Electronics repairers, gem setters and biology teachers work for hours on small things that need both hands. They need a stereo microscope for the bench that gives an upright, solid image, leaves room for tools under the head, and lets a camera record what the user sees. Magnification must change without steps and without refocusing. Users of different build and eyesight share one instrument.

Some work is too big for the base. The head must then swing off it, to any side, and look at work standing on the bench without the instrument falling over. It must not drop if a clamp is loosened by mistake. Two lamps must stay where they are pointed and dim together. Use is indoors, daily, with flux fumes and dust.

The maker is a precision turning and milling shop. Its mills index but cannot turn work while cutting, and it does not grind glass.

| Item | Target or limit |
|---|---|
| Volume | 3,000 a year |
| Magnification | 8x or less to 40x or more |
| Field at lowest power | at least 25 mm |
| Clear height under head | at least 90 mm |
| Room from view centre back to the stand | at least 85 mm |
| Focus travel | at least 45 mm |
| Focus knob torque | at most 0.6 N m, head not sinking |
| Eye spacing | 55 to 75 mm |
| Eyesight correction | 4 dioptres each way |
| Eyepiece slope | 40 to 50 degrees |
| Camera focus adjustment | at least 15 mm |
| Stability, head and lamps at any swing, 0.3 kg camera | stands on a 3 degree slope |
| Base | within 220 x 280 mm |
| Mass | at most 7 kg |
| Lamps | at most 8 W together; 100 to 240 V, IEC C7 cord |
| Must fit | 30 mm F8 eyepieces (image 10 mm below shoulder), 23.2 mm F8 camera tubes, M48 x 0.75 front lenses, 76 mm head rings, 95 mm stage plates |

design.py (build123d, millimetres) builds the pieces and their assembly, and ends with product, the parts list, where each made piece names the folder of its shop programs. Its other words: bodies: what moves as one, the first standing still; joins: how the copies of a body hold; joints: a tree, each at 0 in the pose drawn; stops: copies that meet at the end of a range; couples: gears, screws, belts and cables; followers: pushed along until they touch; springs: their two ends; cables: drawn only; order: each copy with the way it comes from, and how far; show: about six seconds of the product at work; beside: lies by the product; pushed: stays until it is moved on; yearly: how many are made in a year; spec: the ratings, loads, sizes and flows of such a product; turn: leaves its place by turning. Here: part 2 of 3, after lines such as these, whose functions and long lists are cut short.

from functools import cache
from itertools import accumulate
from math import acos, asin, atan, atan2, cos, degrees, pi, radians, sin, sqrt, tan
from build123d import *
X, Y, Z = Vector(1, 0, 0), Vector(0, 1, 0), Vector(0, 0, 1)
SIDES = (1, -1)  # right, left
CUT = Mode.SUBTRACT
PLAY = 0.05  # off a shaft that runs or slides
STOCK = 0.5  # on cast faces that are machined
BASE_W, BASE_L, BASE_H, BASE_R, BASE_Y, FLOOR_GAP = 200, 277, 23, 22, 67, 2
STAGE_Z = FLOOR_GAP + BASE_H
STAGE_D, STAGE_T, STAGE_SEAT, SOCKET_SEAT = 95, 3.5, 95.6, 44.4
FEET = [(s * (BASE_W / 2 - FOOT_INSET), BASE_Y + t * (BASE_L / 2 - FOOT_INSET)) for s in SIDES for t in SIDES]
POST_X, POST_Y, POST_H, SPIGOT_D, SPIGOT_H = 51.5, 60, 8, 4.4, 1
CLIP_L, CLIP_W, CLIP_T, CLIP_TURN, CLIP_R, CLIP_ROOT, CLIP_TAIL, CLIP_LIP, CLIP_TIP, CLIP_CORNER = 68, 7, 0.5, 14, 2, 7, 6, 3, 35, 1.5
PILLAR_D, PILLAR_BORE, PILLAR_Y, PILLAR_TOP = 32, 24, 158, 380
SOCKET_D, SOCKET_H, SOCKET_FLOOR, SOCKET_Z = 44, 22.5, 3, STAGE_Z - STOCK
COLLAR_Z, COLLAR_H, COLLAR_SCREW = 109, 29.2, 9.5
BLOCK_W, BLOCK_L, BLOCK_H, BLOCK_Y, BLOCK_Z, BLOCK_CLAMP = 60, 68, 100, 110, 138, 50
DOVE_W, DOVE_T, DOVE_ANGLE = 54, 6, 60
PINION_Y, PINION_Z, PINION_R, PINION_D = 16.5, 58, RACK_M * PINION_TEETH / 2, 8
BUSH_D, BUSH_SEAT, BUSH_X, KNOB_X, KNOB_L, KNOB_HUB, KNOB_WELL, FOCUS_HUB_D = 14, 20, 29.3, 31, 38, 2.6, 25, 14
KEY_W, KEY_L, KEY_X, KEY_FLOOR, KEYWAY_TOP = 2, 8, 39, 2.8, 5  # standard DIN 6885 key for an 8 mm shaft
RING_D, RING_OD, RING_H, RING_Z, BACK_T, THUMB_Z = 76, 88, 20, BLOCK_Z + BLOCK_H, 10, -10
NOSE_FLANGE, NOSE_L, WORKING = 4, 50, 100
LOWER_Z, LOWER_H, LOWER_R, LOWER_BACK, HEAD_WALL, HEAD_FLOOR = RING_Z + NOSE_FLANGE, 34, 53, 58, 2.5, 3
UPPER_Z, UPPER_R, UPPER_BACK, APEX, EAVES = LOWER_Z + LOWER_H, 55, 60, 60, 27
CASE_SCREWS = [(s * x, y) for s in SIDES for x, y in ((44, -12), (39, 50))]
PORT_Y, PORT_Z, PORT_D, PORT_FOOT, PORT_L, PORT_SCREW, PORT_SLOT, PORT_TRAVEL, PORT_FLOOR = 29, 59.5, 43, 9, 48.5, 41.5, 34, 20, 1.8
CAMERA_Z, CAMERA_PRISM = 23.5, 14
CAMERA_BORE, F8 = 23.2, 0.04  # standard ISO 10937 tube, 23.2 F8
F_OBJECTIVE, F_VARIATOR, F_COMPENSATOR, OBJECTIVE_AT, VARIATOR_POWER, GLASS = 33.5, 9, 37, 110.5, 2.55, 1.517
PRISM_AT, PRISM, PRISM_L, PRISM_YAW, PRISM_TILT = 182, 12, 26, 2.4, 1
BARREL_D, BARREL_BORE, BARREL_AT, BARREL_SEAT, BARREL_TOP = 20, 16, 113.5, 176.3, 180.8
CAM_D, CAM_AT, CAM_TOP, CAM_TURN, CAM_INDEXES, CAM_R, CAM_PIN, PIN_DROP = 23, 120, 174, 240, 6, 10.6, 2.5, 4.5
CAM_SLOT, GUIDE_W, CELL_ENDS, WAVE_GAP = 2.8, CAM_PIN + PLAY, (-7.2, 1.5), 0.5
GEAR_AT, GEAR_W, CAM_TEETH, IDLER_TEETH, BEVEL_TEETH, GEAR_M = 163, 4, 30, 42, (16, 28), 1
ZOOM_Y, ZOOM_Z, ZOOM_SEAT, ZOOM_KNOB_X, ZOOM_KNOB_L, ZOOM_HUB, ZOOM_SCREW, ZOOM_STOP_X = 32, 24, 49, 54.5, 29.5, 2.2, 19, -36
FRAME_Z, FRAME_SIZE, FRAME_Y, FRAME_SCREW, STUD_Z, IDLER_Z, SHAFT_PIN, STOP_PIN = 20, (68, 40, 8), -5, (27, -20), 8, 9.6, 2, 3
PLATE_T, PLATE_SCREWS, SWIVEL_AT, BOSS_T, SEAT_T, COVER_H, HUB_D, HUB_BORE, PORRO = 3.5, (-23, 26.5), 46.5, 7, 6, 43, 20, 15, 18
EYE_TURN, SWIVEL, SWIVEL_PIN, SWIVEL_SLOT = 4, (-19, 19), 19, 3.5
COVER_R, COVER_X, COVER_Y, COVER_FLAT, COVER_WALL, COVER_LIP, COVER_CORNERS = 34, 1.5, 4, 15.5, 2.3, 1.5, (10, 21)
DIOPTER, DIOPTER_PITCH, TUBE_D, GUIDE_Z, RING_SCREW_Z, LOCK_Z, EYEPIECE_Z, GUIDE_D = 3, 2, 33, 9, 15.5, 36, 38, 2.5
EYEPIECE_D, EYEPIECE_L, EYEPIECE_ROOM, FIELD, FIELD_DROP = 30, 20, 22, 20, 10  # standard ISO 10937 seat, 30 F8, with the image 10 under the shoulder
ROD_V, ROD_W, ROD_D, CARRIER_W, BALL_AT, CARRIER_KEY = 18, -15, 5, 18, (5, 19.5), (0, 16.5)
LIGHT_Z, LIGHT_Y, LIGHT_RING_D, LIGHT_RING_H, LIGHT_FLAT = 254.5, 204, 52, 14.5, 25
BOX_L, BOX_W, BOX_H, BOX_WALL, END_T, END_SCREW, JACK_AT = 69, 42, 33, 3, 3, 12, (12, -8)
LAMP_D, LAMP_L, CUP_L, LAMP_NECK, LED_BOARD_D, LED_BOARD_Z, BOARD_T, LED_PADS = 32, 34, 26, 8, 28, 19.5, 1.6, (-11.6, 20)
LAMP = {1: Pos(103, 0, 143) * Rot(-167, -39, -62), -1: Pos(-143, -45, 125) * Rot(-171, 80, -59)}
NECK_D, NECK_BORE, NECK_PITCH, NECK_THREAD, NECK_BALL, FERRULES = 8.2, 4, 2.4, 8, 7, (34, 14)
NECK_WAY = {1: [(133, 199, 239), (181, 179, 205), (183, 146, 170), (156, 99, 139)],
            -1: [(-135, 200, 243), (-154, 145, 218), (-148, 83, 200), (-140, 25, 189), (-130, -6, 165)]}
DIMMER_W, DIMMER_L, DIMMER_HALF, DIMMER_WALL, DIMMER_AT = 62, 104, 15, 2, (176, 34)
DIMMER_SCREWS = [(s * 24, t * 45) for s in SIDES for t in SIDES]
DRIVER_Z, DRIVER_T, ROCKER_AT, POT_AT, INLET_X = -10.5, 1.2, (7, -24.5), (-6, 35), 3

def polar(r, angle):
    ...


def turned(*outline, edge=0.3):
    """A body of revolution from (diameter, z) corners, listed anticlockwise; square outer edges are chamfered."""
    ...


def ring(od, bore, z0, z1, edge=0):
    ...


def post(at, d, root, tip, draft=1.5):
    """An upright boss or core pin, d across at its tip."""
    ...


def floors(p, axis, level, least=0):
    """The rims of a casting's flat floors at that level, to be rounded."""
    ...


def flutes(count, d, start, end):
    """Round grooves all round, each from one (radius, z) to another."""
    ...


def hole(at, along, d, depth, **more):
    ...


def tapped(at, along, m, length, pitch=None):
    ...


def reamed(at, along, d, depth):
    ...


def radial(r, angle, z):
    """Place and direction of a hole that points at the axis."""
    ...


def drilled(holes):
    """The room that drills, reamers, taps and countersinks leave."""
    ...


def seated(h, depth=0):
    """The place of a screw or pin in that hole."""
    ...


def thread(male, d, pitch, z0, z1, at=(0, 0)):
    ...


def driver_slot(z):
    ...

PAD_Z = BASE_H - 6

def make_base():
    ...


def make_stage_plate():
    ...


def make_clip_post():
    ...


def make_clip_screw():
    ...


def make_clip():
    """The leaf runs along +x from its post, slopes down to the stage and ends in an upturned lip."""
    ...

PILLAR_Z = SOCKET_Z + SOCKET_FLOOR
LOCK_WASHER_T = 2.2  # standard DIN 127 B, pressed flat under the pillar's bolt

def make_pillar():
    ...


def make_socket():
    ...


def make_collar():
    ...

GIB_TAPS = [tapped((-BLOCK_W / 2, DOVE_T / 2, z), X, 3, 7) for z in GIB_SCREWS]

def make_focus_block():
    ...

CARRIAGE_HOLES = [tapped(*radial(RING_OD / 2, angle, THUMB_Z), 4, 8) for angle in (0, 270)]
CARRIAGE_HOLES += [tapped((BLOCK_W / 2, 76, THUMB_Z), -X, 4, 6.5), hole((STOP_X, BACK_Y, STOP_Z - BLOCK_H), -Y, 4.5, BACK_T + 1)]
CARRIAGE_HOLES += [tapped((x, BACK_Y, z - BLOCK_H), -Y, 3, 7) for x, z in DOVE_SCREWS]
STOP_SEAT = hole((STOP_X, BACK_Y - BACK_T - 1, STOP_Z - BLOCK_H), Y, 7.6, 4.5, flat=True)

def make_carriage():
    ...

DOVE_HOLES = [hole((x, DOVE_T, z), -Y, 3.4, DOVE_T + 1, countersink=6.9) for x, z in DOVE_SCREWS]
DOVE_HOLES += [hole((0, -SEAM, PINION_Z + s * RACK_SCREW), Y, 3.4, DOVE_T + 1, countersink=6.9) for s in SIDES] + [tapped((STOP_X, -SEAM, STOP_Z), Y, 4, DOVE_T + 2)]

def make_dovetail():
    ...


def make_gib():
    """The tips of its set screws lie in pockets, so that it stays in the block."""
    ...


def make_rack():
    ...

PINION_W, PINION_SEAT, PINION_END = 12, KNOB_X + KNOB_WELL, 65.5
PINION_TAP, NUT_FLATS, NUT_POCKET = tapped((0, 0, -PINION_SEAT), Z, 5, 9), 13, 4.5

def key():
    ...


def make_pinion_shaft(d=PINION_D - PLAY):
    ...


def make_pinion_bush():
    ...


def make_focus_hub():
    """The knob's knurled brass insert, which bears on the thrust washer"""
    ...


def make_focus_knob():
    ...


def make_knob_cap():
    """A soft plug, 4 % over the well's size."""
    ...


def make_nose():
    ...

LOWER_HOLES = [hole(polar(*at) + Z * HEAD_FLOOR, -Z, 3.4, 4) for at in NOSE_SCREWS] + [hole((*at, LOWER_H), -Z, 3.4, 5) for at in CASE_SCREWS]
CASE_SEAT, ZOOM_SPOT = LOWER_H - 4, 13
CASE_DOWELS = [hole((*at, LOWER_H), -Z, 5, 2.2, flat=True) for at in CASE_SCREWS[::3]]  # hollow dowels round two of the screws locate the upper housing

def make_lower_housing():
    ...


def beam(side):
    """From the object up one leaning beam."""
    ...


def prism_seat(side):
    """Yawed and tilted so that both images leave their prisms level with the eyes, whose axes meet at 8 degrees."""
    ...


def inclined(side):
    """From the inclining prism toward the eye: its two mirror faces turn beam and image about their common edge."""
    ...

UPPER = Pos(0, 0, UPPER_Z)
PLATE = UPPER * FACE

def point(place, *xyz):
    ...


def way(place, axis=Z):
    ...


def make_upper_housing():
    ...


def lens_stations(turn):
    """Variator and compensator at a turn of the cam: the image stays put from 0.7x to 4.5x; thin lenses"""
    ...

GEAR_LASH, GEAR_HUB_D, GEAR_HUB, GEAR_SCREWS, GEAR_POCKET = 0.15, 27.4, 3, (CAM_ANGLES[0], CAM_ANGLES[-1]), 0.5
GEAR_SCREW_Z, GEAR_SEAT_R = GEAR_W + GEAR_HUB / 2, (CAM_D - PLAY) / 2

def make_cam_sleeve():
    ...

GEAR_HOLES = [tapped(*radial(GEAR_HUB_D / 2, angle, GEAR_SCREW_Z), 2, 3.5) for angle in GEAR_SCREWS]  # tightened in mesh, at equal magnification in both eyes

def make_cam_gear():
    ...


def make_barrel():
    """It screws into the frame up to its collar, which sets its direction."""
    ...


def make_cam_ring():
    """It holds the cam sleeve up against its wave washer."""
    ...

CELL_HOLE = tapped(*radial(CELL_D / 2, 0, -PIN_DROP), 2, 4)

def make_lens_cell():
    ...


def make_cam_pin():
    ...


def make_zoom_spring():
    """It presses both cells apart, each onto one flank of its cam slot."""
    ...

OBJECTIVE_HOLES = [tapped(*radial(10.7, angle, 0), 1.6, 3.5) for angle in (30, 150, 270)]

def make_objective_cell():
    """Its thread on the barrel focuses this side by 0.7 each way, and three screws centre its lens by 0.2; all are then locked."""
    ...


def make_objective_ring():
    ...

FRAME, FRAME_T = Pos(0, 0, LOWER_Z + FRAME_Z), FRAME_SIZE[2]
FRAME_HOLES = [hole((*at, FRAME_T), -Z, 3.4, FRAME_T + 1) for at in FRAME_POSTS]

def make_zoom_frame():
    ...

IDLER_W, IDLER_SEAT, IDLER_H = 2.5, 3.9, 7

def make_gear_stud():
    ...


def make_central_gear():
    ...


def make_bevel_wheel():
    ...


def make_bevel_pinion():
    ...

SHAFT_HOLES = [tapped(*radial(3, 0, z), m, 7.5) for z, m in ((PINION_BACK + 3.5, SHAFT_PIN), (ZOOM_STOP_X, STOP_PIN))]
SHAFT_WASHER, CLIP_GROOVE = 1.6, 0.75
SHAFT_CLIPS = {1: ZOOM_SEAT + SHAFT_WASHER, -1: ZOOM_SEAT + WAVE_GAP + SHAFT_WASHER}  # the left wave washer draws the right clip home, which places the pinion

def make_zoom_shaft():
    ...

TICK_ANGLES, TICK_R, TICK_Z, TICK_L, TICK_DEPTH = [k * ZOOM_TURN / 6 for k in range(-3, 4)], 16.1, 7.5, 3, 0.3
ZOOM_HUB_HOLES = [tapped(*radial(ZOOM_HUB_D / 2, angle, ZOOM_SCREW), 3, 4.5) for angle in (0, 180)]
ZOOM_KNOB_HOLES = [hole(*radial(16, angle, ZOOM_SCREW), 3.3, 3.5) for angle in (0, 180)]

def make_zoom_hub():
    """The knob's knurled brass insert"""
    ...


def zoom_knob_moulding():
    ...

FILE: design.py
def make_zoom_knob():
    with BuildPart() as p:
        add(zoom_knob_moulding())
        for angle in TICK_ANGLES:  # the zoom scale
            with BuildSketch(Rot(0, 0, angle) * Plane((TICK_R, 0, TICK_Z), x_dir=Z, z_dir=-X).location):
                Rectangle(TICK_L, 2 * TICK_DEPTH)
            extrude(amount=TICK_DEPTH, taper=44, mode=CUT)
        add(drilled(ZOOM_KNOB_HOLES), mode=CUT)
    return p.part

# ---------------------------------------------------------------- prism housings
def swivel(side):
    """On the face of one boss of the prism plate."""
    return inclined(side) * Pos(0, 0, SWIVEL_AT) * Rot(0, 0, side * EYE_TURN)


BOSSES = {s: PLATE.inverse() * swivel(s) for s in SIDES}
CAMERA = Vector(0, PORT_Y, UPPER_Z + CAMERA_Z)
MIRROR = point(inclined(-1), 0, 0, (CAMERA - inclined(-1).position).Z / way(inclined(-1)).Z)  # on the left beam, level with the camera prism
SELECT = -MIRROR.X
MIRROR_SEAT = PLATE.inverse() * Plane(MIRROR + X * SELECT, z_dir=(CAMERA - MIRROR).normalized() - way(inclined(-1))).location * Pos(0, 0, -1.5)
LUGS = (CARRIER_W / 2 + 2, -SELECT - CARRIER_W / 2 - 2)
PLATE_HOLES = [hole((0, v, PLATE_T), -Z, 3.4, PLATE_T + 1) for v in PLATE_SCREWS]
PLATE_HOLES += [hole((BALL_AT[0] - x, BALL_AT[1], 0), Z, 2.2, 0.8) for x in (0, SELECT)]  # detents
PLATE_HOLES += [reamed((LUGS[0] + 2.5, ROD_V, ROD_W), -X, ROD_D + 0.1, LUGS[0] - LUGS[1] + 6)]
KEYWAY, KEYWAY_W, KEYWAY_DEPTH = (CARRIER_KEY[0] + 0.5, CARRIER_KEY[0] - SELECT - 0.5), 2 + PLAY, 2  # the carrier's pin runs here and keeps it from rolling


def swivel_slot(side):
    """The middle line of the slot that limits the eye spacing."""
    return [polar(SWIVEL_PIN, 270 - side * a) for a in (SWIVEL[0] + 0.7, sum(SWIVEL) / 2, SWIVEL[1] - 0.7)]


@cache
def plate_casting():
    with BuildPart() as p:
        with BuildSketch() as s:
            half = [(27, -29), (42, -15), (42, 21), (30, 30.5)]
            Polygon(*half, *[(-x, y) for x, y in half[::-1]], align=None)
            fillet(s.vertices(), 4)
        extrude(amount=PLATE_T, taper=3)
        for boss in BOSSES.values():
            x, y, _ = boss.position
            add(post((x, y), 25, 0, 8, 3) & boss * ring(40, 0, -20, STOCK))
            add(post((x, y), 27, 0, -4, 3) & boss * ring(40, 0, -BOSS_T, 0))
            add(post((x, y), HUB_D - 2.4, -4, 8, 3), mode=CUT)
        for x in LUGS:
            with BuildSketch(Plane((x, ROD_V, 0), x_dir=X, z_dir=-Z)):
                Rectangle(4, 9)
            extrude(amount=4.5 - ROD_W, taper=1.5)
    return p.part


def make_prism_plate():
    with BuildPart() as p:
        add(plate_casting())
        for side, boss in BOSSES.items():
            add([boss * ring(32, 0, 0, 2), boss * ring(HUB_D, 0, -BOSS_T - 1, 1)], mode=CUT)
            with BuildSketch(boss):
                SlotArc(Edge.make_three_point_arc(*swivel_slot(side)), SWIVEL_SLOT)
            extrude(amount=-BOSS_T - 1, mode=CUT)
        with BuildSketch(Pos(sum(KEYWAY) / 2, CARRIER_KEY[1])):
            SlotCenterToCenter(KEYWAY[0] - KEYWAY[1], KEYWAY_W)
        extrude(amount=KEYWAY_DEPTH, mode=CUT)
        add(drilled(PLATE_HOLES), mode=CUT)
    return p.part


CARRIER = [(ROD_V - 28, -25.2), (ROD_V + 4, -25.2), (ROD_V + 4, -0.2), (ROD_V - 3.5, -0.2), (ROD_V - 3.5, -6.5), (ROD_V - 28, -6.5)]
CARRIER_HOLES = [hole((CARRIER_W / 2, ROD_V, ROD_W), -X, ROD_D + 0.1, CARRIER_W + 1), tapped((-5.5, ROD_V, CARRIER[0][1]), Z, 3, 9.6), hole((*BALL_AT, -0.2), -Z, 3.1, 9.9),
                 reamed((*CARRIER_KEY, -0.2), -Z, 1.98, 5.5)]
MIRROR_D, MIRROR_ROOM = 14, hole(point(MIRROR_SEAT, 0, 0, 16), -way(MIRROR_SEAT), 28, 16, flat=True)


def make_mirror_carrier():
    with BuildPart() as p:
        with BuildSketch(Plane.YZ):
            Polygon(*CARRIER, align=None)
        extrude(amount=CARRIER_W / 2, both=True)
        add(drilled(CARRIER_HOLES + [MIRROR_ROOM]), mode=CUT)
    return p.part


ROD_ENDS = (-66, LUGS[0] + 2 + SELECT)


def make_selector_rod():
    return ring(ROD_D, 0, 0, ROD_ENDS[1] - ROD_ENDS[0], 0.4)


DETENT_DEPTH = sqrt(1.5 ** 2 - 1.1 ** 2)  # of the ball's centre
DETENT_SPRING = 10.1 - DETENT_DEPTH - 1.5


def make_detent_spring():
    return ring(2.8, 2.1, 0, DETENT_SPRING)


HUB_THREAD = thread(True, 18, 1, 1.85, SEAT_T - 1.2)


def make_swivel_hub():
    d, back = HUB_D - PLAY, -BOSS_T - 0.5
    with BuildPart() as p:
        add(turned((HUB_BORE, back - 2), (25, back - 2), (25, back), (d, back), (d, 0), (16.6, 0), (16.6, 1.85), (18, 1.85), (18, SEAT_T - 1.2), (HUB_BORE, SEAT_T - 1.2)))
        add(driver_slot(back - 2), mode=CUT)
    return p.part


def cover_plan(inset):
    """A circle with a flat toward the other eye."""
    with BuildSketch() as s:
        with Locations((COVER_X, COVER_Y)):
            Circle(COVER_R - inset)
        split(bisect_by=Plane.YZ.offset(inset - COVER_FLAT))
        for end, r in zip((0, -1), COVER_CORNERS):
            fillet(s.vertices().filter_by(lambda v: abs(v.X + COVER_FLAT - inset) < 0.01).sort_by(Axis.Y)[end], r - inset)
    return s.sketch


def cover_screws(inset):
    """Place and direction of the three screws round the cover's foot."""
    spots = [(Vector(COVER_X, COVER_Y), COVER_R, 2)]
    for r, up, angle in zip(COVER_CORNERS, (-1, 1), (215, 135)):
        x = r - COVER_FLAT
        spots.append((Vector(x, COVER_Y + up * sqrt((COVER_R - r) ** 2 - (x - COVER_X) ** 2)), r, angle))
    return [(centre + polar(r - inset, angle) + Z * SEAT_T / 2, polar(-1, angle)) for centre, r, angle in spots]


SEAT_INSET = COVER_LIP + 0.15
SEAT_HOLES = [tapped(Z * SEAT_T, -Z, 18, SEAT_T + 2, 1), reamed((0, -SWIVEL_PIN, SEAT_T), -Z, 2.98, SEAT_T + 2), *[tapped(*at, 2, 5) for at in cover_screws(SEAT_INSET)]]


def make_swivel_seat():
    with BuildPart() as p:
        with BuildSketch():
            add(cover_plan(SEAT_INSET))
        extrude(amount=SEAT_T)
        add(drilled(SEAT_HOLES), mode=CUT)
    return p.part


def eye_offset(side):
    return polar(PORRO, 90 - side * EYE_TURN)


def cover_holes(side):
    flip = lambda v: Vector(side * v.X, v.Y, v.Z)
    return [hole(flip(at), flip(along), 2.2, 2.5, countersink=3.8) for at, along in cover_screws(0.05)] + [tapped(eye_offset(side) + Z * COVER_H, -Z, 26, 7, 1)]


@cache
def cover_casting(side):
    eye = tuple(eye_offset(1))[:2]
    with BuildPart() as p:
        with BuildSketch():
            add(cover_plan(0))
        extrude(amount=COVER_H, taper=0.8)
        fillet(p.edges().group_by(Axis.Z)[-1], 2.5)
        with BuildSketch():
            add(cover_plan(COVER_WALL))
        extrude(amount=COVER_H - 4.5, taper=1.5, mode=CUT)
        fillet(floors(p, Axis.Z, COVER_H - 4.5), 1)
        add(post(eye, 23.6, COVER_H - 5, COVER_H + 1, 4), mode=CUT)
        if side < 0:
            mirror(about=Plane.YZ, mode=Mode.REPLACE)
    return p.part


def cover_rebate(side, inset=0):
    """The cover fits round its swivel seat and stands on it"""
    plan = cover_plan(COVER_LIP + inset)
    return plan if side > 0 else plan.mirror(Plane.YZ)


def make_prism_cover(side):
    with BuildPart() as p:
        add(cover_casting(side))
        extrude(cover_rebate(side), SEAT_T, dir=Z, mode=CUT)
        add(drilled(cover_holes(side)), mode=CUT)
    return p.part


# ---------------------------------------------------------------- eyepieces, from the top of the cover
TUBE_THREAD, TUBE_HOLE = thread(True, 26, 1, -5, -1.5), tapped(*radial(TUBE_D / 2, 90, GUIDE_Z), GUIDE_D, 5.4)


RING_FOOT, RING_BORE, CUP_D, CUP_Z = 10.5, 36, 32, EYEPIECE_Z - EYEPIECE_ROOM - 1


def make_eyepiece_tube():
    """Under the ring it widens, to take the sleeve's cup."""
    d, wide, z, floor = TUBE_D, RING_BORE - 2 * PLAY, RING_SCREW_Z, CUP_Z - DIOPTER - 0.1
    with BuildPart() as p:
        add(turned((21.5, -5), (26, -5), (26, -1.5), (24.6, -1.5), (24.6, 0), (d, 0), (d, 9), (d - 0.5, 9), (d - 0.5, 9.5), (d, 9.5), (d, RING_FOOT), (wide, RING_FOOT), (wide, z - 1.05),
                   (33.6, z - 1.05), (33.6, z + 1.05), (wide, z + 1.05), (wide, 20.5), (CUP_D, 20.5), (CUP_D, floor), (25, floor), (25, 0.8), (21.5, 0.8)))
        add(drilled([TUBE_HOLE]), mode=CUT)
    return p.part


RING_THREAD = thread(False, 35, DIOPTER_PITCH, 23.5, 30.5)
RING_HOLES = [tapped(*radial(20.2, angle, RING_SCREW_Z), 2, 4.5) for angle in (90, 210, 330)]  # their screws run free in the tube's groove
RING_FLUTES = (24, 4, 21.4)  # count, cutter and its distance from the axis


def make_diopter_ring():
    """Damping grease in its bore and thread holds the setting."""
    (count, d, r), bore, foot = RING_FLUTES, RING_BORE, RING_FOOT
    with BuildPart() as p:
        add(turned((bore, foot), (38, foot), (40.4, foot + 2), (40.4, 29.5), (38.4, 29.5), (38.4, 33), (35.4, 33), (35.4, 30.5), (35, 30.5), (35, 23.5), (bore, 23.5)))
        add(flutes(count, d, (r, foot - 0.5), (r, 30)), mode=CUT)
        add(drilled(RING_HOLES), mode=CUT)
    return p.part


SLEEVE_THREAD, SLEEVE_HOLE = thread(True, 35, DIOPTER_PITCH, 24, 31), tapped(*radial(17.5, 30, LOCK_Z), 2, 3.5)


def make_diopter_sleeve():
    with BuildPart() as p:
        add(turned((21.5, 3.9), (25 - PLAY, 3.9), (25 - PLAY, CUP_Z), (CUP_D - PLAY, CUP_Z), (CUP_D - PLAY, 24), (35, 24), (35, 31), (32.4, 31), (32.4, 34), (35, 34), (35, EYEPIECE_Z),
                   (EYEPIECE_D + F8, EYEPIECE_Z), (EYEPIECE_D + F8, CUP_Z + 1), (21.5, CUP_Z + 1)))
        with BuildSketch(Plane.XZ.offset(-9)):
            with Locations((0, GUIDE_Z)):
                SlotCenterToCenter(2 * DIOPTER, GUIDE_D + PLAY, rotation=90)
        extrude(amount=-5, mode=CUT)
        add(drilled([SLEEVE_HOLE]), mode=CUT)
    return p.part


EYEPIECE_THREAD, RETAINER_THREAD = thread(False, 29, 0.75, 20, 23), thread(True, 29, 0.75, 20, 23)


def make_eyepiece_barrel():
    d, z, end = EYEPIECE_D - 0.02, -FIELD_DROP, -EYEPIECE_L
    return turned((27, end), (d, end), (d, 0), (35, 0), (35, 23), (29, 23), (29, 20), (29.2, 20), (29.2, 18.5), (27, 18.5), (27, 5.5), (24.5, 5.5), (24.5, z + 0.5),
                  (FIELD, z + 0.5), (FIELD, z - 0.5), (27, z - 0.5))


def make_lens_spacer():
    return ring(26.9, 25, 8.5, 15, 0.2)


def make_lens_retainer():
    with BuildPart() as p:
        add(ring(29, 25.4, 20, 23, 0.3))
        add(driver_slot(23), mode=CUT)
    return p.part


def make_eye_rim():
    with BuildPart() as p:
        add(turned((34.2, 19), (39.6, 19), (39.4, 25), (27, 25), (26, 23), (34.2, 23), edge=0))
        fillet(p.edges().filter_by(GeomType.CIRCLE).group_by(Axis.Z)[-1].sort_by(SortBy.RADIUS)[-1], 1.5)
    return p.part


# ---------------------------------------------------------------- camera port
FOOT_THREAD, FOOT_END = thread(True, 26, 1, -6, -1.5), CAMERA_Z + CAMERA_PRISM / 2 - PORT_Z
FOOT_HOLES = [tapped(*radial(22, angle, 4.8), 4, 6) for angle in (0, 120, 240)]

def make_port_foot():
    with BuildPart() as p:
        add(turned((13, FOOT_END), (22, FOOT_END), (22, -6), (26, -6), (26, -1.5), (24.6, -1.5), (24.6, 0), (44, 0), (44, PORT_FOOT), (36, PORT_FOOT), (36, PORT_FLOOR),
                   (18, PORT_FLOOR), (18, FOOT_END + 2), (13, FOOT_END + 2)))
        add(drilled(FOOT_HOLES), mode=CUT)
    return p.part


def make_port_tube():
    d, h = PORT_D, PORT_L
    with BuildPart() as p:
        add(turned((32, -7), (36 - PLAY, -7), (36 - PLAY, 0), (d, 0), (d, 2), (d - 0.8, 2), (d - 0.8, 3), (d, 3), (d, h - 2.5), (d - 7, h), (27.2, h), (27.2, h - 2.5), (32, h - 2.5)))
        with BuildSketch(Plane.YZ.offset(14)):
            with Locations((0, PORT_SCREW - PORT_SLOT / 2)):
                SlotCenterToCenter(PORT_SLOT, 4 + 2 * PLAY, rotation=90)
        extrude(amount=9, mode=CUT)
    return p.part


CAMERA_TUBE_HOLE, CAMERA_TUBE_TOP = tapped(*radial(16, 0, 0), 4, 7.4), 29


def make_camera_tube():
    """Its long guide lands on the port's foot before its mouth sinks in."""
    end, bore = PORT_FLOOR + PORT_TRAVEL - PORT_FOOT - PORT_SCREW, CAMERA_BORE + F8
    with BuildPart() as p:
        add(turned((21, end), (32 - PLAY, end), (32 - PLAY, 4), (27, 4), (27, 9), (25.2, 9), (25.2, CAMERA_TUBE_TOP), (bore, CAMERA_TUBE_TOP), (bore, 4), (21, 4)))
        add(drilled([CAMERA_TUBE_HOLE]), mode=CUT)
    return p.part


def make_port_cap():
    return turned((20, -6), (CAMERA_BORE - 0.4, -6), (CAMERA_BORE - 0.2, 0), (26.8, 0), (26.7, 2.2), (26, 2.6), (0, 2.6), (0, 0.4), (19.7, 0.4), edge=0)


# ---------------------------------------------------------------- light
LIGHT_RING_HOLES = [tapped(*radial(LIGHT_RING_D / 2, 270, 0), 5, 12), *[tapped((s * 4, LIGHT_FLAT, 0), -Y, 3, 6) for s in SIDES]]


def make_light_ring():
    with BuildPart() as p:
        add(ring(LIGHT_RING_D, PILLAR_D, -LIGHT_RING_H / 2, LIGHT_RING_H / 2, 0.4))
        split(bisect_by=Plane.XZ.offset(-LIGHT_FLAT), keep=Keep.TOP)
        add(drilled(LIGHT_RING_HOLES), mode=CUT)
    return p.part


def junction_bore():
    """The hollow of the section, with a screw rib above and below."""
    w, h, rib = BOX_W / 2 - BOX_WALL, BOX_H / 2 - BOX_WALL, END_SCREW - 2.5
    half = [(w, h), (2.5, h), (2.5, rib), (-2.5, rib), (-2.5, h), (-w, h)]
    return half + [(-y, -z) for y, z in half]


JUNCTION_HOLES = [tapped((s * BOX_L / 2, 0, t * END_SCREW), -X * s, 2.5, 6.5) for s in SIDES for t in SIDES]
JUNCTION_HOLES += [hole((s * 4, t * BOX_W / 2, 0), -Y * t, d, BOX_WALL + 1) for s in SIDES for t, d in zip(SIDES, (6, 3.4))]


def make_junction_block():
    with BuildPart() as p:
        with BuildSketch(Plane.YZ):
            Rectangle(BOX_W, BOX_H)
            Polygon(*junction_bore(), align=None, mode=CUT)
        extrude(amount=BOX_L / 2, both=True)
        add(drilled(JUNCTION_HOLES), mode=CUT)
    return p.part


def end_holes(side):
    taps = [tapped((*at, END_T), -Z, 8, END_T + 2, 1) for at in [(0, 0), JACK_AT][:1 + (side > 0)]]
    return [hole((0, t * END_SCREW, END_T), -Z, 2.7, END_T + 1, countersink=5.7) for t in SIDES] + taps


def make_end_plate(side):
    with BuildPart() as p:
        with BuildSketch():
            RectangleRounded(BOX_W, BOX_H, 0.5)
        extrude(amount=END_T)
        add(drilled(end_holes(side)), mode=CUT)
    return p.part


LED_SEAT_D, LED_SEAT_TOP = LED_BOARD_D + 0.3, LED_BOARD_Z + 0.8  # a recess centres the board, and keeps its pads off the cup and the bezel
CUP_THREAD, BEZEL_THREAD = thread(False, 30, 0.75, LED_SEAT_TOP + 1.5, CUP_L), thread(True, 30, 0.75, LED_BOARD_Z + BOARD_T, CUP_L - 1.1)
CUP_HOLE = tapped(*radial(LAMP_D / 2, 0, LAMP_NECK), 8, 11.2, 1)


def make_lamp_cup():
    z, rim = LED_BOARD_Z, LED_SEAT_TOP
    with BuildPart() as p:
        add(turned((0, 0), (LAMP_D, 0), (LAMP_D, CUP_L), (30, CUP_L), (30, rim + 1.5), (30.2, rim + 1.5), (30.2, rim), (LED_SEAT_D, rim), (LED_SEAT_D, z),
                   (26, z), (26, z - 4), (16, z - 4), (16, 2), (0, 2)))
        add(drilled([CUP_HOLE]), mode=CUT)
    return p.part


def make_lamp_bezel():
    z, seam = LED_BOARD_Z + BOARD_T, CUP_L + 0.2
    return turned((26.4, z), (30, z), (30, seam - 1.3), (28.8, seam - 1.3), (28.8, seam), (LAMP_D, seam), (LAMP_D, LAMP_L), (28, LAMP_L), (28, LAMP_L - 3), (26.4, LAMP_L - 3))


def make_led_board():
    return ring(LED_BOARD_D, 0, 0, BOARD_T)


def dimmer_shell(up):
    """One half of the box, from the seam; the inlet and the lead's grommet lie in notches of both."""
    w = DIMMER_WALL
    with BuildPart() as p:
        with BuildSketch():
            RectangleRounded(DIMMER_W, DIMMER_L, 2.5)
        extrude(amount=up * DIMMER_HALF, taper=1)
        fillet(p.edges().group_by(Axis.Z)[-1 if up > 0 else 0], 1.2)
        with BuildSketch():
            RectangleRounded(DIMMER_W - 2 * w, DIMMER_L - 2 * w, 1)
        extrude(amount=up * (DIMMER_HALF - w), taper=1, mode=CUT)
        fillet(floors(p, Axis.Z, up * (DIMMER_HALF - w)), 0.6)
        with BuildSketch(Pos(INLET_X, -DIMMER_L / 2)):
            Rectangle(20.6, 6)
        extrude(amount=up * 6.6, taper=1, mode=CUT)
        with Locations((0, DIMMER_L / 2)):
            Cylinder(3, 6, rotation=(90, 0, 0), mode=CUT)
    return p.part


def make_dimmer_top():
    under = DIMMER_HALF - DIMMER_WALL
    with BuildPart() as p:
        add(dimmer_shell(1))
        add([post(at, 5.8, under + 0.5, DRIVER_Z + DRIVER_T, 0.6) for at in DIMMER_SCREWS])
        add([post(at, 1.9, DRIVER_Z, under, 0.5) for at in DIMMER_SCREWS], mode=CUT)
        with BuildSketch(Plane.XY.offset(under)):
            with Locations(ROCKER_AT):
                Rectangle(13, 19.3)
            with Locations(POT_AT):
                Circle(3.3)
        extrude(amount=DIMMER_WALL, mode=CUT)
    return p.part


def make_dimmer_bottom():
    with BuildPart() as p:
        add(dimmer_shell(-1))
        add([post(at, 9.6, 1 - DIMMER_HALF, DRIVER_Z, 1) for at in DIMMER_SCREWS])
        add([Pos(*at) * turned((0, -DIMMER_HALF), (6.2, -DIMMER_HALF), (6.1, DRIVER_Z - 1.8), (3.2, DRIVER_Z - 1.8), (3.2, DRIVER_Z), (0, DRIVER_Z), edge=0) for at in DIMMER_SCREWS], mode=CUT)
    return p.part


DRIVER_SIZE = (DIMMER_W - 5.2, DIMMER_L - 5.2)


def make_driver_board():
    with BuildPart() as p:
        with BuildSketch():
            RectangleRounded(*DRIVER_SIZE, 2)
            with Locations(*DIMMER_SCREWS):
                Circle(1.6, mode=CUT)
        extrude(amount=DRIVER_T)
    return p.part


def make_dimmer_knob():
    with BuildPart() as p:
        add(turned((16.5, 0), (19.6, 0), (19.4, 3), (16.6, 4), (15.6, 11.5), (14, 12.5), (0, 12.5), (0, 10), (5.9, 10), (5.9, 5), (9.6, 5), (9.8, 10), (12.4, 10), (13.2, 3), edge=0))
        add(flutes(20, 1.2, (8.5, 4.5), (7.8, 13)), mode=CUT)
    return p.part


# ---------------------------------------------------------------- bought parts
def screw(head, d, length):
    """Socket cap, countersunk, pan-head, cross-recessed countersunk or set screw."""
    dk, k = {"cap": ({3: 5.5, 4: 7, 5: 8.5, 10: 16}.get(d), d), "sunk": (2.24 * d, 0), "pan": (d + 2.6, 2.4), "cross": (1.9 * d, 0), "set": (d, 0)}[head]
    crown = {"cap": [(d, 0), (dk, 0), (dk, 0.9 * k), (0.9 * dk, k)], "pan": [(d, 0), (dk, 0), (dk, 1.1), (0.6 * dk, k)], "set": [(d, 0)]}.get(head, [(d, (d - dk) / 2), (dk, 0)])
    with BuildPart() as p:
        add(turned((0, -length), (0.77 * d, -length), (d, 0.12 * d - length), *crown, (0, k), edge=0))
        with BuildSketch(Plane.XY.offset(k)):
            if head in ("pan", "cross"):
                with PolarLocations(0, 2, angular_range=180):
                    Rectangle(0.55 * dk, 0.12 * dk)
            else:
                RegularPolygon({"cap": 0.4, "sunk": 0.32, "set": 0.25}[head] * d, 6, major_radius=False)
        extrude(amount=-0.45 * d, mode=CUT)
    return p.part


def dowel(d, length):
    return ring(d, 0, 0, length, d / 10)


def nut(d, flats, height, collar=0):
    with BuildPart() as p:
        with BuildSketch():
            RegularPolygon(flats / 2, 6, major_radius=False)
            Circle(d / 2, mode=CUT)
        extrude(amount=height)
        if collar:
            add(ring(flats - 0.6, d, height, height + collar))
    return p.part


def e_clip():
    with BuildPart() as p:
        add(ring(9, 4, 0, 0.7))
        Box(5, 3.3, 2, align=(Align.MIN, Align.CENTER, Align.CENTER), mode=CUT)
    return p.part


def thumb_screw(d, length):
    with BuildPart() as p:
        add(turned((0, -length), (4, -length), (4, 0), (8, 0), (8, 1), (d, 1), (d - 0.6, 7.5), (d - 2.5, 8.5), (0, 8.5)))
        add(flutes(14, 1.4, (d / 2 + 0.2, 0.9), (d / 2 - 0.2, 8.5)), mode=CUT)
    return p.part


def star_knob():
    with BuildPart() as p:
        with BuildSketch(Plane.XY.offset(10)) as s:
            Circle(19.5)
            with PolarLocations(24, 6):
                Circle(9, mode=CUT)
            fillet(s.vertices(), 1.5)
        extrude(amount=10)
        chamfer(p.edges().group_by(Axis.Z)[-1], 1)
        add(turned((0, -20), (6, -20), (6, 0), (16, 0), (19, 10), (0, 10)))
    return p.part


def lens(d, z0, z1, below=0, above=0):
    """Flat rims from z0 to z1, and a bulge or hollow on each face."""
    r = d / 2 - 1.2
    with BuildPart() as p:
        with BuildSketch(Plane.XZ):
            with BuildLine():
                Polyline((r, z0), (d / 2, z0), (d / 2, z1), (r, z1))
                Line((0, z0 - below), (0, z1 + above))
                for z, sag in ((z0, -below), (z1, above)):
                    TangentArc((0, z + sag), (r, z), tangent=(1, 0)) if sag else Line((0, z), (r, z))
            make_face()
        revolve(axis=Axis.Z)
    return p.part


def prism(width, *corners, plane=Plane.YZ):
    with BuildPart() as p:
        with BuildSketch(plane):
            Polygon(*corners, align=None)
        extrude(amount=width / 2, both=True)
    return p.part


def right_angle_prism():
    a = CAMERA_PRISM / 2
    return prism(CAMERA_PRISM, (-a, -a), (a, a), (-a, a))


def porro(side):
    """It is shifted on its seat until both images agree at low zoom, then cemented."""
    a = PORRO / 2
    with BuildPart() as p:
        add(prism(PORRO, (side * a, -a), (side * 3 * a, a), (side * a, 3 * a), plane=Plane.XY.offset(a)))
        add(prism(PORRO, (-side * a, 0), (side * a, 0), (side * a, PORRO), plane=Plane.XZ))
        add(prism(PORRO, (side * a, 0), (side * a, PORRO), (-side * a, PORRO), plane=Plane.XZ.offset(-PORRO)))
    return p.part


JUNCTION = Pos(0, LIGHT_Y, LIGHT_Z)
ENDS = {s: JUNCTION * Plane(X * s * BOX_L / 2, x_dir=Y * s, z_dir=X * s).location for s in SIDES}


@cache
def neck_path(side):
    """From the end of one ferrule to the other."""
    ends = point(ENDS[side], 0, 0, END_T + FERRULES[0]), point(LAMP[side], LAMP_D / 2 + FERRULES[1], 0, LAMP_NECK)
    points = [ends[0], *map(Vector, NECK_WAY[side]), ends[1]]
    run = [0, *accumulate((b - a).length for a, b in zip(points, points[1:]))]
    return Edge.make_spline(points, [X * side, -way(LAMP[side], X)], parameters=run, scale=False)


def gooseneck(side):
    path, a = neck_path(side), FERRULES[0]
    count = 2 * round(path.length / NECK_PITCH)
    frames = [Plane(path @ 0, z_dir=path % 0)]
    for k in range(1, count + 1):
        along, last = path % (k / count), frames[-1].x_dir
        frames.append(Plane(path @ (k / count), x_dir=last - along * last.dot(along), z_dir=along))
    start, end = frames[0], frames[-1]
    coils = [(f, NECK_D - 0.5 * (k % 2 == 0)) for k, f in enumerate(frames)]
    outside = [(start.offset(z), d) for z, d in ((-a - NECK_THREAD, 8), (-a, 8), (0.1 - a, 9), (-0.3, 9))] + coils
    inside = [(f, NECK_BORE) for f in (start.offset(-a - NECK_THREAD - 1), *frames[::8], end.offset(1))]
    tube = lambda rows: Solid.make_loft([Wire.make_circle(d / 2, f) for f, d in rows], ruled=True)
    return tube(outside) - tube(inside) - end * Rot(0, 0, 90) * Sphere(NECK_BALL / 2 + PLAY)


def neck_tip():
    b = FERRULES[1]
    with BuildPart() as p:
        Sphere(NECK_BALL / 2)
        add(turned((0, 0.1), (9, 0.1), (9, b), (8, b), (8, b + NECK_THREAD), (0, b + NECK_THREAD)))
        Cylinder(NECK_BORE / 2, 60, mode=CUT)
    return p.part


def barrel_plug():
    with BuildPart() as p:
        add(turned((0, -7), (5.5, -7), (5.5, 2), (8, 2), (7, 32), (0, 32)))
        add(Solid.make_cone(3, 2.2, 9, Plane((0, 0, 28), z_dir=-Y)))
    return p.part


def figure_eight(d):
    with BuildSketch() as s:
        with GridLocations(8.6, 0, 2, 1):
            Circle(d / 2)
        Rectangle(8.6, d - 3)
    return s.sketch


PLUG_IN = 16


def mains_inlet():  # standard IEC 60320 C8
    with BuildPart() as p:
        for w, h, z0, z1 in ((24, 17, 0, 0.6), (20.2, 13, -2.2, 0), (24, 15, -3.4, -2.2), (20.2, 13, -PLUG_IN - 0.8, -3.4)):
            with BuildSketch(Plane.XY.offset(z0)):
                Rectangle(w, h)
            extrude(amount=z1 - z0)
        with Locations((0, 0, -PLUG_IN - 2.3)), GridLocations(8.6, 0, 2, 1):
            Box(0.8, 3, 3)
        with BuildSketch(Plane.XY.offset(0.6)):
            add(figure_eight(8.6))
        extrude(amount=-PLUG_IN, mode=CUT)
    return p.part


def mains_plug():  # standard IEC 60320 C7
    with BuildPart() as p:
        with BuildSketch(Plane.XY.offset(0.6 - PLUG_IN)):
            add(figure_eight(8.66))
        extrude(amount=PLUG_IN + 1.9)
        for z, w, h in ((2.5, 18.5, 10), (17, 13, 10)):
            with BuildSketch(Plane.XY.offset(z)):
                RectangleRounded(w, h, 4)
        loft()
        ribs = [(d, 17 + 3 * k + z) for k in range(6) for d, z in ((6, 0), (6, 1), (10.5 - 0.6 * k, 1), (10.5 - 0.6 * k, 3))]
        add(turned((0, 17), *ribs, (0, 35), edge=0))
    return p.part


def rocker_case():
    with BuildPart() as p:
        for w, l, z0, z1 in ((15, 21, 0, 2), (12.7, 19, -11, 0)):
            with BuildSketch(Plane.XY.offset(z0)):
                Rectangle(w, l)
            extrude(amount=z1 - z0)
        with BuildSketch(Plane.YZ):  # snap wings
            Polygon((-10.1, -DIMMER_WALL), (-9.4, -8), (9.4, -8), (10.1, -DIMMER_WALL), align=None)
        extrude(amount=3, both=True)
        with Locations((0, 0, -13.5)), GridLocations(0, 7, 1, 2):
            Box(4.8, 0.8, 5)
        Box(10.4, 17, 8, mode=CUT)
    return p.part


def rocker():
    with BuildPart() as p:
        with BuildSketch(Plane.YZ):
            Polygon((-7.6, 0), (0, -3), (7.6, -1), (7.6, 2.3), (0, 2.8), (-6, 5.6), align=None)
        extrude(amount=5.15, both=True)
    return p.part


POT_TOP = 35


def pot_body():
    with BuildPart() as p:
        Box(9.8, 9.8, 6.8, align=(Align.CENTER, Align.CENTER, Align.MIN))
        add(ring(6.05, 0, 2, 7), mode=CUT)
    return p.part


# ---------------------------------------------------------------- places
BASE, PILLAR = Pos(0, 0, FLOOR_GAP), Pos(0, PILLAR_Y)
POSTS = [Pos(s * POST_X, POST_Y, STAGE_Z) * Rot(0, 0, -90 - s * CLIP_TURN) for s in SIDES]
COLLAR, BLOCK, CARRIAGE, LOWER = PILLAR * Pos(0, 0, COLLAR_Z), Pos(0, BLOCK_Y, BLOCK_Z), Pos(0, 0, RING_Z), Pos(0, 0, LOWER_Z)
FOCUS = {s: BLOCK * Plane((0, PINION_Y, PINION_Z), x_dir=-Y, z_dir=X * s).location for s in SIDES}
ZOOM = {s: LOWER * Plane((0, ZOOM_Y, ZOOM_Z), x_dir=Z, z_dir=X * s).location for s in SIDES}
ZOOM_KNOBS = [ZOOM[s] * Pos(0, 0, ZOOM_KNOB_X) for s in SIDES]
IDLER = LOWER * Pos(0, ZOOM_Y)
BEAMS, SWIVELS = [beam(s) for s in SIDES], [swivel(s) for s in SIDES]
CELLS = [b * Pos(0, 0, station) for b in BEAMS for station in lens_stations(0)]
OBJECTIVES = [b * Pos(0, 0, OBJECTIVE_AT) for b in BEAMS]
SEATS = [SWIVELS[0], SWIVELS[1] * Pos(0, 0, SEAT_T) * Rot(0, 180, 0)]
EYES = [swivel(s) * Pos(eye_offset(s) + Z * COVER_H) for s in SIDES]
EYEPIECES = [e * Pos(0, 0, EYEPIECE_Z) for e in EYES]
ROD = PLATE * Plane((ROD_ENDS[0], ROD_V, ROD_W), z_dir=X).location
PORT = UPPER * Pos(0, PORT_Y, PORT_Z)
CAMERA_TUBE = PORT * Pos(0, 0, PORT_FOOT + PORT_SCREW)
LIGHT_RING, JACK = PILLAR * Pos(0, 0, LIGHT_Z), ENDS[1] * Pos(*JACK_AT, END_T)
TIPS = [LAMP[s] * Plane((LAMP_D / 2 + FERRULES[1], 0, LAMP_NECK), z_dir=-X).location for s in SIDES]
NECK_MOUTHS = [at * Pos(0, 0, END_T - NECK_THREAD) * Rot(180, 0, 0) for at in ENDS.values()] + [at * Pos(0, 0, FERRULES[1] + NECK_THREAD) for at in TIPS]
DIMMER = Pos(*DIMMER_AT, FLOOR_GAP + DIMMER_HALF)
DRIVER, ROCKER, INLET = DIMMER * Pos(0, 0, DRIVER_Z), DIMMER * Pos(*ROCKER_AT, DIMMER_HALF), DIMMER * Pos(INLET_X, -DIMMER_L / 2) * Rot(90, 0, 0)
POT, GROMMET = DRIVER * Pos(*POT_AT, DRIVER_T), DIMMER * Pos(0, DIMMER_L / 2) * Rot(-90, 0, 0)


def cam_gear_phase(side):
    """Puts the cam gear's teeth into the central gear's gaps."""
    angle = degrees(atan2(-ZOOM_Y, point(beam(side), 0, 0, GEAR_AT + GEAR_W / 2).X))
    return (angle + 180 + angle * IDLER_TEETH / CAM_TEETH) % (360 / CAM_TEETH) - 180 / CAM_TEETH


CAM_GEARS = [beam(s) * Pos(0, 0, GEAR_AT) * Rot(0, 0, cam_gear_phase(s)) for s in SIDES]


def copies(piece, places):
    return [place * piece for place in places]


def screws(piece, places, holes, depth=0):
    return [place * seated(h, depth) * piece for place in places for h in holes]


if __name__ == "__main__":
    assembly = Compound(children=[
        BASE * make_base(),  # Base-1
        *copies(turned((0, 0), (17, 0), (18, 3), (8.9, 3), (8.4, 10), (7.4, 11), (0, 11), edge=0), [Pos(*at) for at in FEET]),  # Foot
        Pos(0, 0, STAGE_Z - STAGE_T) * make_stage_plate(),  # Stage plate-1
        *copies(make_clip_post(), POSTS),  # Clip post
        *copies(make_clip(), [at * Pos(0, 0, POST_H) for at in POSTS]),  # Stage clip
        *copies(ring(8, 4.6, POST_H + CLIP_T, POST_H + SPIGOT_H), POSTS),  # Clip washer
        *copies(make_clip_screw(), [at * Pos(0, 0, POST_H + SPIGOT_H) for at in POSTS]),  # Clip screw
        PILLAR * Pos(0, 0, SOCKET_Z) * make_socket(),  # Socket-1
        PILLAR * Pos(0, 0, PILLAR_Z) * make_pillar(),  # Pillar-1
        PILLAR * Pos(0, 0, PILLAR_TOP) * turned((20, -8), (PILLAR_BORE + 0.2, -8), (PILLAR_BORE + 0.2, 0), (28, 0), (28, 2.5), (0, 2.5), (0, 0), (20, 0)),  # Pillar cap-1
        BASE * PILLAR * Pos(0, 0, PAD_Z - 2) * ring(20, 10.5, 0, 2),  # Pillar washer-1

        BASE * PILLAR * Pos(0, 0, PAD_Z - 2 - LOCK_WASHER_T) * ring(18.1, 10.2, 0, LOCK_WASHER_T),  # Pillar lock washer-1

        BASE * PILLAR * Pos(0, 0, PAD_Z - 2 - LOCK_WASHER_T) * Rot(180, 0, 0) * screw("cap", 10, 30),  # Pillar bolt-1
        COLLAR * make_collar(),  # Safety collar-1
        *copies(star_knob(), [PILLAR * Plane((0, PILLAR_D / 2 - PLAY + 20, z), z_dir=Y).location for z in (COLLAR_Z + COLLAR_SCREW, BLOCK_Z + BLOCK_CLAMP)]),  # Star knob
        BLOCK * make_focus_block(),  # Focus block-1
        *copies(make_pinion_bush(), [at * Pos(0, 0, BUSH_X) for at in FOCUS.values()]),  # Pinion bush
        FOCUS[1] * make_pinion_shaft(),  # Pinion shaft-1
        *copies(ring(16, 8.4, 0, 0.7), [at * Pos(0, 0, BUSH_X + 2) for at in FOCUS.values()]),  # Tension washer
        *copies(ring(16, 8.4, 0, 1.6), [at * Pos(0, 0, BUSH_X + 2.7) for at in FOCUS.values()]),  # Thrust washer
        FOCUS[-1] * Pos(0, 0, KEY_X) * key(),  # Hub key-1
        *copies(make_focus_hub(), [at * Pos(0, 0, KNOB_X) for at in FOCUS.values()]),  # Focus hub
        *copies(make_focus_knob(), [at * Pos(0, 0, KNOB_X) for at in FOCUS.values()]),  # Focus knob
        FOCUS[1] * Pos(0, 0, PINION_SEAT) * nut(8, NUT_FLATS, 6.8, 2.4),  # Tension nut-1
        FOCUS[-1] * Pos(0, 0, PINION_SEAT) * ring(10, 5.3, 0, 1),  # Hub washer-1
        FOCUS[-1] * Pos(0, 0, PINION_SEAT + 1) * screw("cap", 5, 8),  # Hub screw-1
        *copies(make_knob_cap(), [at * Pos(0, 0, KNOB_X + KNOB_L - 3) for at in FOCUS.values()]),  # Knob cap
        CARRIAGE * make_carriage(),  # Carriage-1
        BLOCK * make_dovetail(),  # Dovetail-1
        BLOCK * Pos(0, DOVE_T, PINION_Z) * make_rack(),  # Rack-1
        *screws(screw("sunk", 3, 12), [BLOCK], DOVE_HOLES[:6], 0.1),  # Slide screw
        BLOCK * make_gib(),  # Gib-1
        *screws(screw("set", 3, 5), [BLOCK], GIB_TAPS),  # Gib screw
        *screws(screw("cap", 4, 16), [CARRIAGE], [STOP_SEAT], STOP_SEAT["depth"]),  # Stop bolt
        CARRIAGE * seated(CARRIAGE_HOLES[0], (RING_OD - RING_D) / 2 + PLAY - 8) * thumb_screw(12.5, 8),  # Ring screw-1
        CARRIAGE * make_nose(),  # Nose-1
        CARRIAGE * Pos(0, 0, -NOSE_L) * turned((40, -2), (53, -2), (53, 0), (48, 0), (48, 3.5), (42, 3.5), (42, -1), (40, -1), edge=0.2),  # Nose ring-1
        CARRIAGE * Pos(0, 0, -NOSE_L) * ring(41.9, 0, -1, 1),  # Nose glass-1
        LOWER * make_lower_housing(),  # Lower housing-1
        *screws(screw("cap", 3, 8), [LOWER], LOWER_HOLES[:3]),  # Nose screw
        IDLER * Pos(0, 0, STUD_Z) * make_gear_stud(),  # Gear stud-1
        IDLER * Pos(0, 0, IDLER_Z) * make_central_gear(),  # Central gear-1
        IDLER * Pos(0, 0, ZOOM_Z) * make_bevel_wheel(),  # Bevel wheel-1
        IDLER * Pos(0, 0, IDLER_Z + IDLER_H + 0.1) * e_clip(),  # Gear clip-1
        ZOOM[1] * make_zoom_shaft(),  # Zoom shaft-1
        ZOOM[-1] * make_bevel_pinion(),  # Bevel pinion-1
        ZOOM[1] * seated(SHAFT_HOLES[0], -3) * screw("set", SHAFT_PIN, 12),  # Shaft pin-1
        ZOOM[1] * seated(SHAFT_HOLES[1], -6) * screw("set", STOP_PIN, 12),  # Shaft stop pin-1
        ZOOM[-1] * ring(12, 6.4, ZOOM_SEAT, ZOOM_SEAT + WAVE_GAP),  # Zoom washer-1
        *[ZOOM[s] * Pos(0, 0, x - SHAFT_WASHER) * ring(12, 6.4, 0, SHAFT_WASHER) for s, x in SHAFT_CLIPS.items()],  # Shaft washer
        *[ZOOM[s] * Pos(0, 0, x) * e_clip() for s, x in SHAFT_CLIPS.items()],  # Shaft clip
        *copies(make_zoom_hub(), ZOOM_KNOBS),  # Zoom hub
        *copies(make_zoom_knob(), ZOOM_KNOBS),  # Zoom knob
        *[at * seated(h, 3 - r) * screw("set", 3, 3) for at in ZOOM_KNOBS for h, r in zip(ZOOM_HUB_HOLES, (2.5, 3 - PLAY / 2))],  # Knob screw
        FRAME * make_zoom_frame(),  # Zoom frame-1
        *screws(screw("cap", 3, 14), [FRAME], FRAME_HOLES),  # Frame screw
        *copies(make_barrel(), [b * Pos(0, 0, BARREL_AT) for b in BEAMS]),  # Barrel
        *copies(ring(CAM_D, 20.3, CAM_TOP, CAM_TOP + WAVE_GAP), BEAMS),  # Cam washer
        *copies(make_cam_sleeve(), [b * Pos(0, 0, CAM_AT) for b in BEAMS]),  # Cam sleeve
        *copies(make_cam_ring(), [b * Pos(0, 0, CAM_AT) for b in BEAMS]),  # Cam ring
        *copies(make_cam_gear(), CAM_GEARS),  # Cam gear
        *screws(screw("set", 2, 2.5), CAM_GEARS, GEAR_HOLES, GEAR_HUB_D / 2 - GEAR_SEAT_R + GEAR_POCKET - 2.5),  # Gear screw
        *copies(make_lens_cell(), CELLS),  # Lens cell
        *screws(make_cam_pin(), CELLS, [CELL_HOLE]),  # Cam pin
        *copies(make_zoom_spring(), [at * Pos(0, 0, CELL_ENDS[1]) for at in CELLS[::2]]),  # Zoom spring
        *copies(lens(11.95, -1, 1.5, -0.7, -0.7), CELLS[::2]),  # Variator lens
        *copies(lens(11.95, -1, 1, 0.3, 0.3), CELLS[1::2]),  # Compensator lens
        *copies(make_objective_cell(), OBJECTIVES),  # Objective cell
        *copies(lens(15.95, -1.5, 1.5, 0.6, 0.6), OBJECTIVES),  # Objective lens
        *copies(make_objective_ring(), OBJECTIVES),  # Objective ring
        *screws(screw("set", 1.6, 2.5), OBJECTIVES, OBJECTIVE_HOLES, 0.2 + PLAY / 2),  # Centring screw
        *copies(prism(PRISM_L, (-PRISM / 2, 0), (PRISM / 2, 0), (1.207 * PRISM, 1.707 * PRISM)), [prism_seat(s) for s in SIDES]),  # Inclining prism
        UPPER * make_upper_housing(),  # Upper housing-1
        *screws(ring(5, 4, 0, 5, 0.15), [LOWER], CASE_DOWELS, 2.2),  # Housing dowel
        *copies(screw("cap", 3, 12), [LOWER * Pos(*at, CASE_SEAT) * Rot(180, 0, 0) for at in CASE_SCREWS]),  # Housing screw
        PLATE * make_prism_plate(),  # Prism plate-1
        *screws(screw("pan", 3, 8), [PLATE], PLATE_HOLES[:2]),  # Plate screw
        PLATE * make_mirror_carrier(),  # Mirror carrier-1
        PLATE * Pos(*CARRIER_KEY, -4.4) * dowel(2, 6),  # Carrier pin-1
        PLATE * MIRROR_SEAT * ring(MIRROR_D, 0, 0, 1.5),  # Camera mirror-1
        ROD * make_selector_rod(),  # Selector rod-1
        ROD * turned((0, -5), (10, -5), (10, 1), (8, 2), (8, 6), (ROD_D, 6), (ROD_D, -1), (0, -1)),  # Selector knob-1
        PLATE * seated(CARRIER_HOLES[1], ROD_W - ROD_D / 2 - 5 - CARRIER[0][1]) * screw("set", 3, 5),  # Carrier screw-1
        PLATE * Pos(*BALL_AT, -10.1) * make_detent_spring(),  # Detent spring-1
        PLATE * Pos(*BALL_AT, -DETENT_DEPTH) * Sphere(1.5),  # Detent ball-1
        *copies(make_swivel_hub(), SWIVELS),  # Swivel hub
        *copies(ring(25, 20.3, -BOSS_T - 0.5, -BOSS_T), SWIVELS),  # Swivel wave washer
        *copies(make_swivel_seat(), SEATS),  # Swivel seat
        *copies(dowel(3, 10), [at * Pos(0, -SWIVEL_PIN, -4.4) for at in SWIVELS]),  # Swivel pin
        SWIVELS[0] * Pos(0, 0, SEAT_T) * Rot(0, 0, -EYE_TURN) * porro(1),  # Right erecting prism-1
        SWIVELS[1] * Pos(0, 0, SEAT_T) * Rot(0, 0, EYE_TURN) * porro(-1),  # Left erecting prism-1
        SWIVELS[0] * make_prism_cover(1),  # Right prism cover-1
        SWIVELS[1] * make_prism_cover(-1),  # Left prism cover-1
        *[copy for s in SIDES for copy in screws(screw("cross", 2, 6), [swivel(s)], cover_holes(s)[:3])],  # Cover screw
        *copies(make_eyepiece_tube(), EYES),  # Eyepiece tube
        *screws(screw("set", GUIDE_D, 5), EYES, [TUBE_HOLE], 0.5),  # Guide screw
        *copies(make_diopter_ring(), EYES),  # Diopter ring
        *screws(screw("set", 2, 3), EYES, RING_HOLES),  # Diopter screw
        *copies(make_diopter_sleeve(), EYES),  # Diopter sleeve
        *screws(screw("set", 2, 2.5), EYES, [SLEEVE_HOLE], PLAY / 2),  # Eyepiece screw
        *copies(make_eyepiece_barrel(), EYEPIECES),  # Eyepiece barrel
        *copies(lens(26.9, 15, 20, 2.5, 3), EYEPIECES),  # Eye lens
        *copies(make_lens_spacer(), EYEPIECES),  # Lens spacer
        *copies(lens(26.9, 5.5, 8.5, 1, 1.2), EYEPIECES),  # Field lens
        *copies(make_lens_retainer(), EYEPIECES),  # Lens retainer
        *copies(make_eye_rim(), EYEPIECES),  # Eye rim
        PORT * make_port_foot(),  # Port foot-1
        Pos(CAMERA) * Rot(0, 0, degrees(atan2(MIRROR.X, PORT_Y - MIRROR.Y))) * right_angle_prism(),  # Camera prism-1
        PORT * Pos(0, 0, FOOT_END + 2) * lens(17.9, 0, 2, -0.2, -0.2),  # Camera lens-1
        PORT * Pos(0, 0, PORT_FOOT) * make_port_tube(),  # Port tube-1
        *screws(screw("set", 4, 4), [PORT], FOOT_HOLES, PLAY / 2),  # Port screw
        CAMERA_TUBE * make_camera_tube(),  # Camera tube-1
        CAMERA_TUBE * seated(CAMERA_TUBE_HOLE, 16 - PORT_D / 2) * thumb_screw(10, 10),  # Port lock screw-1
        CAMERA_TUBE * Pos(0, 0, CAMERA_TUBE_TOP) * make_port_cap(),  # Port cap-1
        LIGHT_RING * make_light_ring(),  # Light ring-1
        LIGHT_RING * seated(LIGHT_RING_HOLES[0], (LIGHT_RING_D - PILLAR_D) / 2 + PLAY - 12) * screw("set", 5, 12),  # Light clamp screw-1
        JUNCTION * make_junction_block(),  # Junction block-1
        *screws(screw("cap", 3, 8), [LIGHT_RING], LIGHT_RING_HOLES[1:], -BOX_WALL),  # Junction screw
        ENDS[1] * make_end_plate(1),  # Right end plate-1
        ENDS[-1] * make_end_plate(-1),  # Left end plate-1
        *screws(screw("sunk", 2.5, 8), ENDS.values(), end_holes(1)[:2], 0.05),  # End screw
